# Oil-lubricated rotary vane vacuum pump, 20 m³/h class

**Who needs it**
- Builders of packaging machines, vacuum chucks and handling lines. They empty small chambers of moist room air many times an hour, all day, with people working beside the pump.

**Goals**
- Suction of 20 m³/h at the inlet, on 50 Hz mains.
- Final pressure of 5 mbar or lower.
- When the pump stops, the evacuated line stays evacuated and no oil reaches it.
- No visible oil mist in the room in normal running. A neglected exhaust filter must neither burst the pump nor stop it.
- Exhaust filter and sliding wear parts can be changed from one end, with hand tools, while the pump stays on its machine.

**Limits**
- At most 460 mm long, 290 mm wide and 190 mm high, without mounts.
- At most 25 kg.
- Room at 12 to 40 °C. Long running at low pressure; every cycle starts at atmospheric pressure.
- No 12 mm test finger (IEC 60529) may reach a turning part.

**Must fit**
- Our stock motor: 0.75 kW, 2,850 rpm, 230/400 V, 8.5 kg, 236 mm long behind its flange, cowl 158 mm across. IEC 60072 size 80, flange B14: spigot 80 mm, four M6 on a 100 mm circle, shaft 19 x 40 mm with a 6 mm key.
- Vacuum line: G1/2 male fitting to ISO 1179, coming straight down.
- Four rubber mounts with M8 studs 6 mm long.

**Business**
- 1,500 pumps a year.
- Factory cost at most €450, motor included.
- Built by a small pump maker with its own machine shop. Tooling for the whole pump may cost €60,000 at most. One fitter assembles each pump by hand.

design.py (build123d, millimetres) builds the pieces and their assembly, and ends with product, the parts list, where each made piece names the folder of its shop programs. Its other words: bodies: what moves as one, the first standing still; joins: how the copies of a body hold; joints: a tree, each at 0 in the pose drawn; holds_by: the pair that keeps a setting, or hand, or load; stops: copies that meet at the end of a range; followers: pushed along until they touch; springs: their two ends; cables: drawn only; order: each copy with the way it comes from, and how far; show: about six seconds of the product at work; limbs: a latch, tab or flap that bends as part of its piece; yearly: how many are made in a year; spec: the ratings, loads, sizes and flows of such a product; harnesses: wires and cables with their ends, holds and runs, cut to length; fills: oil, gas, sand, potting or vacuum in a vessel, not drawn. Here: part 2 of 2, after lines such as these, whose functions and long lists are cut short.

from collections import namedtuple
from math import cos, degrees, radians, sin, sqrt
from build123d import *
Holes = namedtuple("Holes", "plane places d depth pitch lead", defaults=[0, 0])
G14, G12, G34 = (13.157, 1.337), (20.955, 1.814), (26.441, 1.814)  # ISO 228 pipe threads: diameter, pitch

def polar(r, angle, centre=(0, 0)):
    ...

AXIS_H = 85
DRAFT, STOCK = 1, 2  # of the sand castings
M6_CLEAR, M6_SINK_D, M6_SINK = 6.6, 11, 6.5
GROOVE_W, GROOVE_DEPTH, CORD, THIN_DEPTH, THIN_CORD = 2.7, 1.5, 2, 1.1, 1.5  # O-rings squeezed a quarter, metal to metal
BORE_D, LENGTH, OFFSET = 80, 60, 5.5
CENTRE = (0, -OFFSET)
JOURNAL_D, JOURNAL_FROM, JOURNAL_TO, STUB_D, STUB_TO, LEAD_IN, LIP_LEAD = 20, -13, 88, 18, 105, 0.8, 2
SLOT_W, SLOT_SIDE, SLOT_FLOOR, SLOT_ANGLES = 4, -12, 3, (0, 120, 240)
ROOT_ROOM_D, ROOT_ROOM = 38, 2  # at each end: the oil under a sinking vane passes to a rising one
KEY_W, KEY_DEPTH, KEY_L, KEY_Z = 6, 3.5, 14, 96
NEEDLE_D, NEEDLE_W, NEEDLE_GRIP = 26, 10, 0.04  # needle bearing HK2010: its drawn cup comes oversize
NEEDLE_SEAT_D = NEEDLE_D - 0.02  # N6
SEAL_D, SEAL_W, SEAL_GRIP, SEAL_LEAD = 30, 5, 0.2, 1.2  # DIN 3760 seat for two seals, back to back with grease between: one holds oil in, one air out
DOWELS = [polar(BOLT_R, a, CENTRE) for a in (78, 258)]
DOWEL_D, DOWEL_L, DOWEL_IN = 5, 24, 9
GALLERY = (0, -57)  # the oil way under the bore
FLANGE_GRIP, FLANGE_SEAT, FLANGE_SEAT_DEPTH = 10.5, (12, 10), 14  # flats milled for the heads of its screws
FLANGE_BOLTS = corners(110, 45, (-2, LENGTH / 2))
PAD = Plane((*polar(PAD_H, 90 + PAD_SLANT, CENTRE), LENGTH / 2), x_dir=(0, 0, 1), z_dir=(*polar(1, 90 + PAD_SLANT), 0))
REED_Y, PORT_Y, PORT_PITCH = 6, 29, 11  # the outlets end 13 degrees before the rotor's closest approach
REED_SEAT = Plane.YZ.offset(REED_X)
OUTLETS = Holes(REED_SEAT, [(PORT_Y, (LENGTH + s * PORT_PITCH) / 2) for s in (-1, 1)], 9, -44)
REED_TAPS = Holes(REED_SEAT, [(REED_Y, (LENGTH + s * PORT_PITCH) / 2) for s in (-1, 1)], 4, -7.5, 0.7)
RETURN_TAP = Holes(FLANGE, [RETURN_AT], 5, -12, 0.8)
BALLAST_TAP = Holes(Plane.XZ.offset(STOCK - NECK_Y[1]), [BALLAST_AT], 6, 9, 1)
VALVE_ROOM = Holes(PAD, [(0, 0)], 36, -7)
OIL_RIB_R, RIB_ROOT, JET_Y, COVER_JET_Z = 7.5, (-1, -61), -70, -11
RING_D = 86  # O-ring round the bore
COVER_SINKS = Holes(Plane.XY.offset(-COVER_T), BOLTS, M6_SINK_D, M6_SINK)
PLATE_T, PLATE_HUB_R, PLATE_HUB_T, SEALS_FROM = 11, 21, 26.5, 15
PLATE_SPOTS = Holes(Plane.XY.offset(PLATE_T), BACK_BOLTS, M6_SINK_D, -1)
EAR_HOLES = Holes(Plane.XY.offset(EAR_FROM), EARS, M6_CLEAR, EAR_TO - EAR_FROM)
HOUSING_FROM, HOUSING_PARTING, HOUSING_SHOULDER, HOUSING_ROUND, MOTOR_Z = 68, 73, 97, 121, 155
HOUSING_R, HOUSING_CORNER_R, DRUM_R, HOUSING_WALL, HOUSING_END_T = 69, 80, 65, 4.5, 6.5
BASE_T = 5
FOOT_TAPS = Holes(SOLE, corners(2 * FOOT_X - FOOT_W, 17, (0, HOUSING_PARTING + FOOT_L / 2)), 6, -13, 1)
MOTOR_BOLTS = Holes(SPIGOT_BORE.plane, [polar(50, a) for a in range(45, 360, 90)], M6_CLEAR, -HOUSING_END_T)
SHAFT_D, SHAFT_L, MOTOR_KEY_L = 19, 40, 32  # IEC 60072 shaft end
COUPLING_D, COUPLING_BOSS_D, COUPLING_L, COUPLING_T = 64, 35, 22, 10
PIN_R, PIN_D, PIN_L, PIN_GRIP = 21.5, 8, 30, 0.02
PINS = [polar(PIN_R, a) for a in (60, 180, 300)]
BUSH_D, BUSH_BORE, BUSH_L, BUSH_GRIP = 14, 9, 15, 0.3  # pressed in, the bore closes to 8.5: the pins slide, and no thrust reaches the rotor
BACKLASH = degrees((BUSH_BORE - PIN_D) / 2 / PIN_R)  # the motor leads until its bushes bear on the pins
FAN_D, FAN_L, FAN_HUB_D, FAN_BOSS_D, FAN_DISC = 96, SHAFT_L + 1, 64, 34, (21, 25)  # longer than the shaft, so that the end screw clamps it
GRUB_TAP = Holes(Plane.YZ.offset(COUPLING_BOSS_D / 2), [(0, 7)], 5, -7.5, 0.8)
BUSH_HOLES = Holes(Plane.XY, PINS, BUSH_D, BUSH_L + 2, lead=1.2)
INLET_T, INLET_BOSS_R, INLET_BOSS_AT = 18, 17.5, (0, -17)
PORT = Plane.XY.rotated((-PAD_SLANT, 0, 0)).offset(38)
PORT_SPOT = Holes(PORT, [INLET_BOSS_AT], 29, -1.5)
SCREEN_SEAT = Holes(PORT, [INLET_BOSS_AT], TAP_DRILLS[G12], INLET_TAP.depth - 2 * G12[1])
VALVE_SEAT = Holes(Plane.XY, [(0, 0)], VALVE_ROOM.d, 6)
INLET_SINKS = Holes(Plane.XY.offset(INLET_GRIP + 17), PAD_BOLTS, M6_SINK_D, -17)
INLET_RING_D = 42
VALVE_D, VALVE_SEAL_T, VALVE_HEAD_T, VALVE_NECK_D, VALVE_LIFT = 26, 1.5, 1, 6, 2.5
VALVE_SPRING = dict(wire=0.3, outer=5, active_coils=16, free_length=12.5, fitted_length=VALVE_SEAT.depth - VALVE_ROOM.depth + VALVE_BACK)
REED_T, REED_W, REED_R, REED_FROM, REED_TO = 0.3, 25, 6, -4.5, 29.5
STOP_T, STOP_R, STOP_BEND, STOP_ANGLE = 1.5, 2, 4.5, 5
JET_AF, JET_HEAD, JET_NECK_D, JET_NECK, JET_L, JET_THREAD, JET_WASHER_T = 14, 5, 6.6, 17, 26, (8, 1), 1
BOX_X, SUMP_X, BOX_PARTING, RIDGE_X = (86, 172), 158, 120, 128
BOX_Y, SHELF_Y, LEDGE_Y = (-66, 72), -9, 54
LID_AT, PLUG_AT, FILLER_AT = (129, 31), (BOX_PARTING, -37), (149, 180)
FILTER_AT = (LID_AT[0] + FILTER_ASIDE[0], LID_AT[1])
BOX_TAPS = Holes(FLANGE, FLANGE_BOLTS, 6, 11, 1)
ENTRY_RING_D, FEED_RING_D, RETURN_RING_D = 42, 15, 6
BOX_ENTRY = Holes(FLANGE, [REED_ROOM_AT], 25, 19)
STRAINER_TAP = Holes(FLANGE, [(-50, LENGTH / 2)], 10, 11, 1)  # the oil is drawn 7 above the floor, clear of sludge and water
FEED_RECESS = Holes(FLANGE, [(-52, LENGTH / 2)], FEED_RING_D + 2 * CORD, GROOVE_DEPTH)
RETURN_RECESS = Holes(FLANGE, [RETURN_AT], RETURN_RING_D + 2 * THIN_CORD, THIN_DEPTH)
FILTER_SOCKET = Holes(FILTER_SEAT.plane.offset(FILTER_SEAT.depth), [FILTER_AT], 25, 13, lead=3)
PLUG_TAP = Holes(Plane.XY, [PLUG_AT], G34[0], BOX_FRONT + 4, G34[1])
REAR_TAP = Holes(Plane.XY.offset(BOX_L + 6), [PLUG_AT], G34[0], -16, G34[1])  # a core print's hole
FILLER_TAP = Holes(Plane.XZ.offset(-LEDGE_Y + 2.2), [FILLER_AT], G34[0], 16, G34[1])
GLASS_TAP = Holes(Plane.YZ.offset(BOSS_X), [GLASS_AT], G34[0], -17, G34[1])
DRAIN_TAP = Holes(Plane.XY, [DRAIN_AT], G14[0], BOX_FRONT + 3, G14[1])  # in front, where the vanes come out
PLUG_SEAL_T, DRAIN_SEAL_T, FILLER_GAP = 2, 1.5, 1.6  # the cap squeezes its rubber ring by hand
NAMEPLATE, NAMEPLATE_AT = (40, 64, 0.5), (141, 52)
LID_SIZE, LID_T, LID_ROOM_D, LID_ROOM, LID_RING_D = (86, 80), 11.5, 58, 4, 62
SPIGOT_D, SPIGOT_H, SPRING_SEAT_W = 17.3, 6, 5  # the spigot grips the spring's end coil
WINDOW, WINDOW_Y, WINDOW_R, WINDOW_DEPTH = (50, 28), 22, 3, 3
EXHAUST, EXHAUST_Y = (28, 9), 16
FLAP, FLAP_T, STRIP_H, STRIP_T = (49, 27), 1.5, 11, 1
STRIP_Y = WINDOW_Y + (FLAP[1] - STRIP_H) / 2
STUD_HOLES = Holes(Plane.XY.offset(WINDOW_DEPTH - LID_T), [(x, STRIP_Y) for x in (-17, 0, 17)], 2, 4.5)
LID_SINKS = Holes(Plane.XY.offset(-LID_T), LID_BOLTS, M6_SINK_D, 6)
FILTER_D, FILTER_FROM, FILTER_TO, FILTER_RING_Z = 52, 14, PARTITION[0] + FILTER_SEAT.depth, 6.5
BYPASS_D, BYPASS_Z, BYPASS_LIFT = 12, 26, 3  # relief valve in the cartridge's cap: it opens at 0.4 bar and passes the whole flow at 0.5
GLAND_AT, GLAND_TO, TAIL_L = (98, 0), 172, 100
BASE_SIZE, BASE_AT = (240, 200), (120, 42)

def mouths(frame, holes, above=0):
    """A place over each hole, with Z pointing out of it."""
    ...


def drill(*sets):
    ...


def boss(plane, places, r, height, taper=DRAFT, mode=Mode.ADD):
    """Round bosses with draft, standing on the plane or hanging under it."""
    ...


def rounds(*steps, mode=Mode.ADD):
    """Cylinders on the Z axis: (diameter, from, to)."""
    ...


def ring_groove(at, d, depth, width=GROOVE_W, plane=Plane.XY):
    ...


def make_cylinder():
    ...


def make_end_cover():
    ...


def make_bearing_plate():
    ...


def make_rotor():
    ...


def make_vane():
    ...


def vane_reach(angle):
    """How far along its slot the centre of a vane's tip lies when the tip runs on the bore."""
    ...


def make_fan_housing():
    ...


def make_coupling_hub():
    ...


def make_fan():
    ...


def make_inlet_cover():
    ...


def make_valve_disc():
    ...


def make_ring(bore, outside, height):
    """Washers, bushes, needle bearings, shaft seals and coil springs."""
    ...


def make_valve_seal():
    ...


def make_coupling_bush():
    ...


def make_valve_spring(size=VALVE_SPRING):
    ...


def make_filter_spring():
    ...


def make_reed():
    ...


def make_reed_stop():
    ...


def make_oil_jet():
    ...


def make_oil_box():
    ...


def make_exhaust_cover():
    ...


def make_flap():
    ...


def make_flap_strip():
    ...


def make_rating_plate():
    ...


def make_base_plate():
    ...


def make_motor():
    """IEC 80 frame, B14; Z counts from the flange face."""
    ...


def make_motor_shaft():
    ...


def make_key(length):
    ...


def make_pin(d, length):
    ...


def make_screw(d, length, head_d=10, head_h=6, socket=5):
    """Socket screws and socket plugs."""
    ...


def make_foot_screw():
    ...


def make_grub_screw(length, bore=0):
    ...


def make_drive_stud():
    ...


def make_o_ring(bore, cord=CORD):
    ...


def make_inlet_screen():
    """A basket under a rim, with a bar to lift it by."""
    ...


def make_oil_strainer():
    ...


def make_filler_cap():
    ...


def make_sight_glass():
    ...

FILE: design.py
def make_mist_filter():
    """Z counts from its shoulder. Gas enters by the spigot and leaves through the fibre wall, or by the bypass and the holes in the cap."""
    cap, seat, spigot = FILTER_FROM - FILTER_TO, BYPASS_Z - FILTER_TO, FILTER_SOCKET.d - 0.1
    with BuildPart() as part:
        rounds((16, cap - 12, 0), (FILTER_D, cap, -3), (34, -3, 0), (spigot, 0, 10))
        chamfer(part.edges().sort_by(Axis.Z)[0], 1.5)
        boss(Plane.XY.offset(10), [(0, 0)], spigot / 2, 5, 24)
        ring_groove((0, 0), FILTER_SOCKET.d - 2 * GROOVE_DEPTH, GROOVE_W, plane=Plane.XY.offset(FILTER_RING_Z - GROOVE_W / 2))
        rounds((4.2, cap - 8, seat), (34, cap + 3, seat), (BYPASS_D, seat, 0), (30, seat + 3, -7), (18, -7, 15), mode=Mode.SUBTRACT)
        drill(Holes(Plane.XY.offset(cap), [polar(14, a) for a in range(0, 360, 45)], 5, 3))
    return part.part


def make_bypass_poppet():
    with BuildPart() as part:
        rounds((BYPASS_D + 4, -2, 0), (7, FILTER_FROM + 3 + BYPASS_LIFT - BYPASS_Z, 0), (4, -16, 0))
    return part.part


PUMP = Pos(0, 0, AXIS_H) * Plane.YZ.location
PLATE, MOTOR, INLET = PUMP * Pos(Z=LENGTH), PUMP * Pos(Z=MOTOR_Z), PUMP * PAD.location
SHAFT = MOTOR * Rot(Z=BACKLASH)
COUPLING, FAN = PUMP * Pos(Z=JOURNAL_TO), SHAFT * Pos(Z=-FAN_L)
REED = PUMP * REED_SEAT.location * Pos(REED_Y, LENGTH / 2)
FILTER = PUMP * Pos(*FILTER_AT)
LID = PUMP * Pos(*LID_AT)
FLAP_AT = LID * Pos(0, STRIP_Y, WINDOW_DEPTH - LID_T - FLAP_T)
JETS = [PUMP * Pos(0, JET_Y, z) * Rot(X=90) for z in (COVER_JET_Z, LENGTH + PLATE_T)]
BOX_TOP = PUMP * Pos(BOX_PARTING, BOX_Y[1]) * Rot(Z=-DRAFT) * Pos(NAMEPLATE_AT[0] - BOX_PARTING, 0, NAMEPLATE_AT[1]) * Rot(X=-90)


if __name__ == "__main__":
    vane, oil_jet, dowel = make_vane(), make_oil_jet(), make_pin(DOWEL_D, DOWEL_L)
    m6x16, m6x20, plug = make_screw(6, 16), make_screw(6, 20), make_screw(G34[0], 12, 32, 4, 12)
    assembly = Compound(children=[
        Pos(*BASE_AT) * make_base_plate(),  # Base plate-1
        *[at * make_foot_screw() for at in mouths(PUMP, FOOT_TAPS, BASE_T)],  # Foot screw
        PUMP * make_fan_housing(),  # Fan housing-1
        MOTOR * make_motor(),  # Motor-1
        SHAFT * make_motor_shaft(),  # Motor shaft-1
        *[at * m6x16 for at in mouths(PUMP, MOTOR_BOLTS._replace(depth=1), HOUSING_END_T)],  # Motor screw
        SHAFT * Pos(SHAFT_D / 2 - KEY_DEPTH, 0, -SHAFT_L / 2) * make_key(MOTOR_KEY_L),  # Motor key-1
        FAN * make_fan(),  # Fan-1
        FAN * Pos(Z=-2) * make_ring(6.6, 22, 2),  # Fan washer-1
        FAN * Pos(Z=-2) * Rot(X=180) * m6x16,  # Fan screw-1
        *[FAN * Pos(x, y, BUSH_HOLES.depth - BUSH_L) * make_coupling_bush() for x, y in PINS],  # Coupling bush
        COUPLING * make_coupling_hub(),  # Coupling hub-1
        *[COUPLING * Pos(x, y, COUPLING_L - COUPLING_T) * make_pin(PIN_D, PIN_L) for x, y in PINS],  # Coupling pin
        *[at * make_grub_screw(6) for at in mouths(COUPLING, GRUB_TAP)],  # Set screw
        PUMP * Pos(STUB_D / 2 - KEY_DEPTH, 0, KEY_Z) * make_key(KEY_L),  # Rotor key-1
        PUMP * make_rotor(),  # Rotor-1
        *[PUMP * Rot(Z=a) * Pos(vane_reach(a), SLOT_SIDE, LENGTH / 2) * vane for a in SLOT_ANGLES],  # Vane
        PLATE * make_bearing_plate(),  # Bearing plate-1
        *[at * m6x20 for at in mouths(PLATE, EAR_HOLES)],  # Plate screw
        *[PUMP * Pos(Z=z) * make_ring(JOURNAL_D + 0.04, NEEDLE_SEAT_D + NEEDLE_GRIP, NEEDLE_W) for z in (-ROOT_ROOM - NEEDLE_W, LENGTH + ROOT_ROOM)],  # Needle bearing
        *[PLATE * Pos(Z=z) * make_ring(JOURNAL_D, SEAL_D + SEAL_GRIP, SEAL_W) for z in (SEALS_FROM, SEALS_FROM + SEAL_W)],  # Shaft seal
        *[at * make_screw(6, 7, 10, 9, 4) for at in mouths(PUMP, BALLAST_TAP)],  # Gas ballast valve
        PUMP * make_cylinder(),  # Cylinder-1
        *[at * m6x20 for at in mouths(PLATE, PLATE_SPOTS, PLATE_SPOTS.depth)],  # Cylinder screw
        *[PUMP * Pos(x, y, z) * dowel for z in (DOWEL_IN - DOWEL_L, LENGTH - DOWEL_IN) for x, y in DOWELS],  # Dowel
        *[PUMP * Pos(*CENTRE, z) * make_o_ring(RING_D) for z in (-GROOVE_DEPTH / 2, LENGTH + GROOVE_DEPTH / 2)],  # Chamber O-ring
        *[PUMP * Pos(*GALLERY, z) * make_o_ring(5, THIN_CORD) for z in (-THIN_DEPTH / 2, LENGTH + THIN_DEPTH / 2)],  # Gallery O-ring
        PUMP * make_end_cover(),  # End cover-1
        *[at * m6x20 for at in mouths(PUMP, COVER_SINKS, -M6_SINK)],  # Cover screw
        *[at * make_ring(8.2, 12, JET_WASHER_T) for at in JETS],  # Jet washer
        *[at * Pos(Z=JET_WASHER_T) * oil_jet for at in JETS],  # Oil jet
        INLET * make_inlet_cover(),  # Inlet cover-1
        *[at * m6x20 for at in mouths(INLET, INLET_SINKS, INLET_SINKS.depth)],  # Inlet screw
        INLET * Pos(Z=GROOVE_DEPTH / 2) * make_o_ring(INLET_RING_D),  # Inlet O-ring-1
        *[at * make_inlet_screen() for at in mouths(INLET, SCREEN_SEAT, SCREEN_SEAT.depth)],  # Inlet screen
        INLET * Pos(Z=VALVE_SEAT.depth) * make_valve_disc(),  # Valve disc-1
        INLET * Pos(Z=VALVE_SEAT.depth - VALVE_SEAL_T) * make_valve_seal(),  # Valve seal-1
        INLET * Pos(Z=VALVE_ROOM.depth) * make_valve_spring(),  # Valve spring-1
        REED * make_reed(),  # Reed-1
        REED * Pos(Z=REED_T) * make_reed_stop(),  # Reed stop-1
        *[at * make_screw(4, 8, 7, 4, 3) for at in mouths(PUMP, REED_TAPS, REED_T + STOP_T)],  # Reed screw
        *[at * make_grub_screw(10, 0.5) for at in mouths(PUMP, RETURN_TAP, -0.5)],  # Return jet
        PUMP * make_oil_box(),  # Oil box-1
        *[at * make_o_ring(ENTRY_RING_D) for at in mouths(PUMP, BOX_ENTRY, -GROOVE_DEPTH / 2)],  # Entry O-ring
        *[at * make_o_ring(FEED_RING_D) for at in mouths(PUMP, FEED_RECESS, -GROOVE_DEPTH / 2)],  # Feed O-ring
        *[at * make_o_ring(RETURN_RING_D, THIN_CORD) for at in mouths(PUMP, RETURN_RECESS, -THIN_DEPTH / 2)],  # Return O-ring
        *[at * make_oil_strainer() for at in mouths(PUMP, STRAINER_TAP, -2.5)],  # Oil strainer
        *[at * m6x20 for at in mouths(PUMP, BOX_TAPS, FLANGE_GRIP)],  # Flange screw
        FILTER * Pos(Z=FILTER_TO) * make_mist_filter(),  # Mist filter-1
        FILTER * Pos(Z=BYPASS_Z) * make_bypass_poppet(),  # Bypass poppet-1
        FILTER * Pos(Z=FILTER_TO + FILTER_RING_Z) * make_o_ring(21.5),  # Filter O-ring-1
        FILTER * Pos(Z=-SPIGOT_H) * make_filter_spring(),  # Filter spring-1
        FILTER * Pos(Z=-GROOVE_DEPTH / 2) * make_o_ring(LID_RING_D),  # Cover O-ring-1
        LID * make_exhaust_cover(),  # Exhaust cover-1
        *[at * m6x16 for at in mouths(LID, LID_SINKS, -LID_SINKS.depth)],  # Exhaust screw
        FLAP_AT * make_flap(),  # Flap-1
        FLAP_AT * Pos(Z=-STRIP_T) * make_flap_strip(),  # Flap strip-1
        *[at * make_drive_stud() for at in mouths(LID, STUD_HOLES, FLAP_T + STRIP_T)],  # Drive stud
        *[mouths(PUMP, tap)[0] * make_ring(27, 32, PLUG_SEAL_T) for tap in (PLUG_TAP, REAR_TAP, GLASS_TAP)],  # Sealing ring
        *[at * make_ring(26.5, 32, PLUG_SEAL_T) for at in mouths(PUMP, FILLER_TAP, (FILLER_GAP - PLUG_SEAL_T) / 2)],  # Filler seal
        *[mouths(PUMP, tap, PLUG_SEAL_T)[0] * plug for tap in (PLUG_TAP, REAR_TAP)],  # Plug
        *[at * make_sight_glass() for at in mouths(PUMP, GLASS_TAP, PLUG_SEAL_T)],  # Sight glass
        *[at * make_filler_cap() for at in mouths(PUMP, FILLER_TAP, FILLER_GAP)],  # Filler cap
        *[at * make_ring(14, 18, DRAIN_SEAL_T) for at in mouths(PUMP, DRAIN_TAP)],  # Drain ring
        *[at * make_screw(G14[0], 12, 18, 3, 6) for at in mouths(PUMP, DRAIN_TAP, DRAIN_SEAL_T)],  # Drain plug
        BOX_TOP * make_rating_plate(),  # Rating plate-1
    ])


def point(frame, *at):
    return list((frame * Pos(*at)).position)


def way(frame, *along):
    return list((frame * Pos(*along)).position - frame.position)


def copies(name, count):
    return [f"{name}-{i + 1}" for i in range(count)]


def put(what, side, travel=40):
    return {"put": [what] if isinstance(what, str) else what, "from": side, "travel": travel}


def made(name, material, finish, **more):
    return {name: {"folder": name.lower().replace(" ", "_"), "material": material, "finish": finish, **more}}


def thread(size, length, male=True, at=(0, 0), z=0):
    return {"male": male, "d": size[0], "pitch": size[1], "from": [*at, z], "to": [*at, z - length]}


FRONT, BACK, NEAR, FAR, UP, DOWN = [-1, 0, 0], [1, 0, 0], [0, -1, 0], [0, 1, 0], [0, 0, 1], [0, 0, -1]
SLANT = way(INLET, 0, 0, 1)
GREY = "#b4b8bc paint"
MOTOR_NAME = "three-phase motor IEC 80 B14, 230/400 V 750 W 2850 rpm, IP55, with fan, terminal box and gland"
FILTER_NAME = "oil mist filter cartridge 52 x 165, glass microfibre, 25 m3/h, with sprung bypass valve 0.4 bar"
VANES = [f"vane {i + 1}" for i in range(len(SLOT_ANGLES))]

product = {
    "name": "Rotary vane vacuum pump",
    "yearly": 1500,
    "pieces": {
        **made("Base plate", "mild steel S235", GREY),
        **made("Fan housing", "aluminium A356", GREY),
        **made("Cylinder", "cast iron", GREY),
        **made("End cover", "cast iron", GREY),
        **made("Bearing plate", "cast iron", GREY),
        **made("Rotor", "alloy steel 42CrMo4", "steel"),
        **made("Vane", "phenolic laminate", "brown plastic"),
        **made("Coupling hub", "free-cutting steel 11SMnPb30", "blackened steel"),
        **made("Coupling bush", "rubber NBR", "black rubber"),
        **made("Fan", "aluminium A356", "aluminium"),
        **made("Oil jet", "free-cutting steel 11SMnPb30", "zinc steel", threads=[thread(JET_THREAD, JET_L - JET_NECK, z=-JET_NECK)]),
        **made("Inlet cover", "aluminium A356", GREY),
        **made("Valve disc", "aluminium 6061-T6", "aluminium"),
        **made("Valve seal", "rubber FKM", "black rubber"),
        **made("Valve spring", "stainless steel 304", "stainless steel"),
        **made("Reed", "stainless spring steel 301", "stainless steel", flexible=True),
        **made("Reed stop", "stainless steel 304", "stainless steel"),
        **made("Oil box", "aluminium A356", GREY),
        **made("Filter spring", "stainless steel 304", "stainless steel"),
        **made("Exhaust cover", "aluminium A356", GREY),
        **made("Flap", "rubber FKM", "black rubber"),
        **made("Flap strip", "stainless steel 304", "stainless steel"),
        **made("Rating plate", "aluminium 5052-H32", "aluminium"),
        "Motor": {"bought": MOTOR_NAME, "finish": GREY, "material": "aluminium", "grams": 8300, "threads": [thread((6, 1), -12, False, p) for p in MOTOR_BOLTS.places]},
        "Motor shaft": {"bought": MOTOR_NAME, "finish": "steel", "material": "steel", "grams": 160, "threads": [thread((6, 1), -16, False, z=-SHAFT_L)]},
        **{name: {"bought": "ISO4762 M6x16", "finish": "zinc steel"} for name in ("Motor screw", "Fan screw", "Exhaust screw")},
        **{name: {"bought": "ISO4762 M6x20", "finish": "zinc steel"} for name in ("Inlet screw", "Plate screw", "Flange screw", "Cylinder screw", "Cover screw")},
        "Reed screw": {"bought": "ISO4762 M4x8"},
        "Foot screw": {"bought": "ISO10642 M6x16", "finish": "zinc steel"},
        "Set screw": {"bought": "ISO4026 M5x6"},
        "Dowel": {"bought": "ISO2338 5x24"},
        "Coupling pin": {"bought": "ISO2338 8x30"},
        "Motor key": {"bought": "parallel key DIN 6885 A 6x6x32", "material": "steel", "finish": "steel"},
        "Rotor key": {"bought": "parallel key DIN 6885 A 6x6x14", "material": "steel", "finish": "steel"},
        "Fan washer": {"bought": "wide washer ISO 7094 6.6x22x2", "material": "steel", "finish": "zinc steel"},
        "Drive stud": {"bought": "round-head grooved pin ISO 8746 2x6", "material": "stainless steel", "finish": "stainless steel"},
        "Needle bearing": {"bought": "drawn cup needle bearing HK2010, 20x26x10", "material": "steel", "finish": "steel", "grams": 12},
        "Shaft seal": {"bought": "radial shaft seal 20x30x5 FKM, pressure type, 3 bar at 3000 rpm", "material": "rubber FKM", "finish": "black rubber"},
        "Chamber O-ring": {"bought": "ORING 86x2", "material": "rubber FKM"},
        "Gallery O-ring": {"bought": "ORING 5x1.5", "material": "rubber FKM"},
        **{name: {"bought": "ORING 42x2", "material": "rubber FKM"} for name in ("Inlet O-ring", "Entry O-ring")},
        "Feed O-ring": {"bought": "ORING 15x2", "material": "rubber FKM"},
        "Return O-ring": {"bought": "ORING 6x1.5", "material": "rubber FKM"},
        "Cover O-ring": {"bought": "ORING 62x2", "material": "rubber FKM"},
        "Filter O-ring": {"bought": "ORING 21.5x2", "material": "rubber FKM"},
        "Jet washer": {"bought": "aluminium sealing washer DIN 7603 8x12x1", "material": "aluminium", "finish": "aluminium"},
        "Sealing ring": {"bought": "aluminium sealing washer DIN 7603 27x32x2", "material": "aluminium", "finish": "aluminium"},
        "Filler seal": {"bought": "flat rubber sealing washer for G3/4, 26.5x32x2", "material": "rubber NBR", "finish": "black rubber"},
        "Drain ring": {"bought": "aluminium sealing washer DIN 7603 14x18x1.5", "material": "aluminium", "finish": "aluminium"},
        "Plug": {"bought": "socket plug DIN 908 G3/4", "material": "steel", "finish": "zinc steel", "threads": [thread(G34, 12)]},
        "Drain plug": {"bought": "socket plug DIN 908 G1/4", "material": "steel", "finish": "zinc steel", "threads": [thread(G14, 12)]},
        "Sight glass": {"bought": "oil sight glass G3/4", "material": "glass", "finish": "clear", "grams": 20, "threads": [thread(G34, 10)]},  # its window is glass and its body aluminium
        "Filler cap": {"bought": "fluted oil filler plug G3/4", "material": "PA6-GF30", "finish": "black plastic", "grams": 14, "threads": [thread(G34, 11)]},
        "Gas ballast valve": {"bought": "gas ballast check valve M6 with orifice and sintered filter", "material": "stainless steel", "finish": "stainless steel", "threads": [thread((6, 1), 7)]},
        "Return jet": {"bought": "screw-in restrictor check valve M5, 0.5 mm orifice, opens at 20 mbar", "material": "stainless steel", "finish": "stainless steel", "threads": [thread((5, 0.8), 10)]},
        "Inlet screen": {"bought": "basket strainer insert for G1/2, 0.3 mm gauze", "material": "stainless steel", "finish": "stainless steel"},
        "Oil strainer": {"bought": "screw-in finger strainer M10x1, 0.3 mm gauze", "material": "stainless steel", "finish": "stainless steel", "threads": [thread((10, 1), 7)]},
        "Mist filter": {"bought": FILTER_NAME, "material": "glass fibre", "finish": "white plastic", "grams": 110},
        "Bypass poppet": {"bought": FILTER_NAME, "material": "PA6-GF30", "finish": "black plastic", "grams": 2},
    },
    "bodies": {
        "frame": ["Base plate-1"],
        "rotor": ["Rotor-1", "Rotor key-1", "Coupling hub-1", "Set screw-1", *copies("Coupling pin", 3), *copies("Coupling bush", 3),
                  "Fan-1", "Fan washer-1", "Fan screw-1", "Motor key-1", "Motor shaft-1"],
        **{body: [copy] for body, copy in zip(VANES, copies("Vane", 3))},
        "check valve": ["Valve disc-1", "Valve seal-1"],
        "bypass": ["Bypass poppet-1"],
    },
    "joins": [
        *[[pin, "Cylinder-1", "glue"] for pin in copies("Dowel", 4)],  # m6 in H7 with retaining compound: grey iron bears no tighter fit
        *[[pin, "Coupling hub-1", "press"] for pin in copies("Coupling pin", 3)],
        *[[bush, "Fan-1", "press"] for bush in copies("Coupling bush", 3)],
        *[[stud, "Exhaust cover-1", "press"] for stud in copies("Drive stud", 3)],
        ["Needle bearing-1", "End cover-1", "press"], ["Needle bearing-2", "Bearing plate-1", "press"], *[[seal, "Bearing plate-1", "press"] for seal in copies("Shaft seal", 2)],
        ["Inlet screen-1", "Inlet cover-1", "rests"],  # the line's fitting traps it
        ["Filter spring-1", "Exhaust cover-1", "press"], ["Rating plate-1", "Oil box-1", "glue"],
        ["Valve seal-1", "Valve disc-1", "snap"],  # stretched over the disc's button
        # removable thread locker, on what turns or shakes
        ["Set screw-1", "Coupling hub-1", "glue"], ["Fan screw-1", "Motor shaft-1", "glue"],
        *[[screw, "Cylinder-1", "glue"] for screw in (*copies("Reed screw", 2), "Return jet-1", "Gas ballast valve-1")],
    ],
    "joints": [
        {"name": "rotor", "type": "hinge", "on": "frame", "moves": "rotor", "at": point(PUMP, 0, 0, LENGTH / 2), "axis": BACK},
        *[{"name": body, "type": "slide", "on": "rotor", "moves": body, "at": point(PUMP * Rot(Z=a), vane_reach(a), SLOT_SIDE, LENGTH / 2),
           "axis": way(PUMP * Rot(Z=a), 1, 0, 0), "range": [extreme(map(vane_reach, range(360))) - vane_reach(a) for extreme in (min, max)], "holds_by": "load"}
          for body, a in zip(VANES, SLOT_ANGLES)],
        {"name": "check valve", "type": "slide", "on": "frame", "moves": "check valve", "at": point(INLET, 0, 0, 0), "axis": way(INLET, 0, 0, -1), "range": [0, VALVE_LIFT]},
        {"name": "bypass", "type": "slide", "on": "frame", "moves": "bypass", "at": point(FILTER, 0, 0, BYPASS_Z), "axis": FRONT, "range": [0, BYPASS_LIFT], "holds_by": "load"},
    ],
    "stops": [{"joint": "check valve", "at": 0, "between": ["Valve seal-1", "Inlet cover-1"]},
              {"joint": "check valve", "at": VALVE_LIFT, "between": ["Valve disc-1", "Cylinder-1"]},
              *[{"joint": "bypass", "at": at, "between": ["Bypass poppet-1", "Mist filter-1"]} for at in (0, BYPASS_LIFT)]],
    "followers": [{"joint": body, "between": [copy, "Cylinder-1"], "toward": 1} for body, copy in zip(VANES, copies("Vane", 3))],  # thrown out by rotation and oil pressure, not by a spring or their weight
    "springs": [{"copy": "Valve spring-1", "from": ["frame", point(INLET, 0, 0, VALVE_ROOM.depth)],
                 "to": ["check valve", point(INLET, 0, 0, VALVE_ROOM.depth + VALVE_SPRING["fitted_length"])]},
                {"copy": "Filter spring-1", "from": ["frame", point(FILTER, 0, 0, -SPIGOT_H)], "to": ["frame", point(FILTER, 0, 0, FILTER_FROM)]}],
    "limbs": [{"name": "reed", "of": "Reed-1", "box": [[STOP_BEND, -REED_W, -1], [REED_TO + 1, REED_W, 1]], "at": point(REED, STOP_BEND, 0, REED_T), "axis": way(REED, 0, -1, 0), "range": [0, STOP_ANGLE]},
              {"name": "flap", "of": "Flap-1", "box": [[-FLAP[0], -FLAP[1], -1], [FLAP[0], -STRIP_H / 2, 2 * FLAP_T]], "at": point(FLAP_AT, 0, -STRIP_H / 2, 0), "axis": FAR, "range": [0, 35]}],
    "order": [
        put("Fan housing-1", UP), put(["Motor-1", "Motor shaft-1"], BACK, 60), put(copies("Motor screw", 4), FRONT, 110),
        {"put": ["Motor key-1"], "path": [[0, 8, 0], [-100, 0, 0]]},
        {"group": "fan", "steps": [put("Fan-1", UP), put(copies("Coupling bush", 3), FRONT)]},
        put("@fan", FRONT, 100), put("Fan washer-1", FRONT, 60), put("Fan screw-1", FRONT, 70),
        {"group": "stage", "steps": [
            put("Bearing plate-1", UP), put("Needle bearing-2", FRONT), put("Shaft seal-1", BACK), put("Shaft seal-2", BACK),
            put("Jet washer-2", DOWN), put("Oil jet-2", DOWN), put("Rotor-1", FRONT, 60), put("Rotor key-1", FAR, 15),
            {"group": "hub", "steps": [put("Coupling hub-1", UP), put(copies("Coupling pin", 3), BACK)]}, put("@hub", BACK), put("Set screw-1", FAR, 10),
            put(["Chamber O-ring-2", "Gallery O-ring-2"], FRONT, 80),
            {"group": "cylinder and box", "steps": [
                put("Cylinder-1", UP), put(["Dowel-1", "Dowel-2"], FRONT), put(["Dowel-3", "Dowel-4"], BACK),
                put("Reed-1", FAR), put("Reed stop-1", FAR), put(copies("Reed screw", 2), FAR), put("Return jet-1", FAR),
                {"group": "box", "steps": [
                    put("Oil box-1", UP), put(["Sealing ring-1", "Drain ring-1"], FRONT), put(["Plug-1", "Drain plug-1"], FRONT),
                    put("Sealing ring-2", BACK), put("Plug-2", BACK), put("Sealing ring-3", FAR), put("Sight glass-1", FAR),
                    put("Oil strainer-1", NEAR, 60), put(["Entry O-ring-1", "Feed O-ring-1", "Return O-ring-1"], NEAR)]},
                put("@box", FAR),
                *[{"put": [screw], "path": [[0, -21, 0], [-30 if z < LENGTH / 2 else 30, 0, 0]]} for screw, (_, z) in zip(copies("Flange screw", 4), FLANGE_BOLTS)],
                put("Gas ballast valve-1", UP)]},
            put("@cylinder and box", FRONT, 240), put(copies("Cylinder screw", 4), BACK), put(copies("Vane", 3), FRONT, 80),
            {"group": "end cover", "steps": [
                put("End cover-1", UP), put("Needle bearing-1", BACK), put(["Chamber O-ring-1", "Gallery O-ring-1"], BACK), put("Jet washer-1", DOWN), put("Oil jet-1", DOWN)]},
            put("@end cover", FRONT), put(copies("Cover screw", 5), FRONT)]},
        put("@stage", FRONT, 240), put(copies("Plate screw", 4), FRONT, 120),
        {"group": "valve", "steps": [put("Valve disc-1", UP), put("Valve seal-1", SLANT)]},
        put("Valve spring-1", SLANT), put("@valve", SLANT), put("Inlet O-ring-1", SLANT), put("Inlet cover-1", SLANT),
        put(copies("Inlet screw", 4), SLANT), put("Inlet screen-1", UP),
        {"group": "filter", "steps": [put(["Mist filter-1", "Bypass poppet-1"], UP), put("Filter O-ring-1", BACK)]},
        put("@filter", FRONT, 180),
        {"group": "exhaust cover", "steps": [put("Exhaust cover-1", UP), put("Flap-1", FRONT), put("Flap strip-1", FRONT), put(copies("Drive stud", 3), FRONT),
                                             put(["Filter spring-1", "Cover O-ring-1"], BACK)]},
        put("@exhaust cover", FRONT), put(copies("Exhaust screw", 4), FRONT),
        put("Filler seal-1", UP), put("Filler cap-1", UP), put("Rating plate-1", UP),
        put("Base plate-1", DOWN), put(copies("Foot screw", 4), DOWN),
    ],
    "show": [{"move": {"check valve": VALVE_LIFT, "reed": STOP_ANGLE, "flap": 35, "rotor": 180}, "seconds": 1},
             {"move": {"rotor": 1260}, "seconds": 4, "steady": True},
             {"move": {"check valve": 0, "reed": 0, "flap": 0, "rotor": 1440}, "seconds": 1}],
    "harnesses": [{"name": "Supply",  # a tail from the motor's gland to the installer's overload switch
                   "ends": {"motor": {"on": "Motor-1", "by": "lead", "at": point(MOTOR, *GLAND_AT, GLAND_TO), "out": BACK},
                            "mains": {"by": "open", "at": point(MOTOR, *GLAND_AT, GLAND_TO + TAIL_L), "out": FRONT}},
                   "runs": [["motor", TAIL_L, "mains"]],
                   "cables": [{"kind": "4x1 cable", "d": 7, "from": "mains", "to": "motor",
                               "cores": [["L1", "1", "1", "brown", 1.8], ["L2", "2", "2", "black", 1.8], ["L3", "3", "3", "grey", 1.8], ["PE", "4", "4", "green-yellow", 0]]}]}],
    "fills": [{"in": "Oil box-1", "of": "mineral oil", "litres": 0.35}],
    "spec": {
        "size": [410, 259, 166], "grams": 22000, "volts": 400, "watts": 750, "rpm": 2850, "mbar": 2, "range_c": [12, 40], "meets": ["air", "water vapour", "mineral oil"],
        "vacuum": ["Inlet cover-1", "Cylinder-1", "End cover-1", "Bearing plate-1", "Inlet O-ring-1", *copies("Chamber O-ring", 2), *copies("Shaft seal", 2)],
        "wetted": ["Inlet cover-1", "Inlet screen-1", "Valve disc-1", "Valve seal-1", "Valve spring-1", "Cylinder-1", "End cover-1", "Bearing plate-1", "Rotor-1", *copies("Vane", 3),
                   "Reed-1", "Reed stop-1", "Entry O-ring-1", "Oil box-1", "Oil strainer-1", "Mist filter-1", "Filter spring-1", "Cover O-ring-1", "Exhaust cover-1", "Flap-1"],
        "mates": [["Inlet cover-1", "G1/2", point(INLET * PORT.location, *INLET_BOSS_AT, PORT_SPOT.depth), UP], ["Fan housing-1", "PCD 100"], ["Oil box-1", "G3/4"], ["Oil box-1", "G1/4"], ["Base plate-1", "M8"]],
        "loads": [{"joint": "rotor", "newton_metres": 2.5}, {"in": "Oil box-1", "bar": 0.5}],
        "flows": [  # the vanes carry the gas from the first passage to the second, and the filter's fibres pass it to the third
            {"of": "air", "bar": 1, "in": point(INLET * PORT.location, *INLET_BOSS_AT, -6), "out": point(PUMP, *polar(BORE_D / 2, 180, CENTRE), LENGTH / 2),
             "open": {"check valve": VALVE_LIFT}, "shut": {"check valve": 0}},
            {"of": "air", "bar": 0.5, "in": point(PUMP * REED_SEAT.location, *OUTLETS.places[0], -20), "out": point(FILTER, 0, 0, FILTER_TO - 20),
             "open": {"reed": STOP_ANGLE}, "shut": {"reed": 0}},
            {"of": "air", "bar": 0.1, "in": point(FILTER, 0, FILTER_D / 2 + 4, FILTER_TO / 2), "out": point(LID, 0, EXHAUST_Y, -LID_ROOM - 2)},
            {"of": "air", "bar": 0.5, "in": point(FILTER, 0, 0, FILTER_TO - 20), "out": point(LID, 0, EXHAUST_Y, -LID_ROOM - 2),  # past a clogged cartridge
             "open": {"bypass": BYPASS_LIFT}, "shut": {"bypass": 0}}],
    },
}
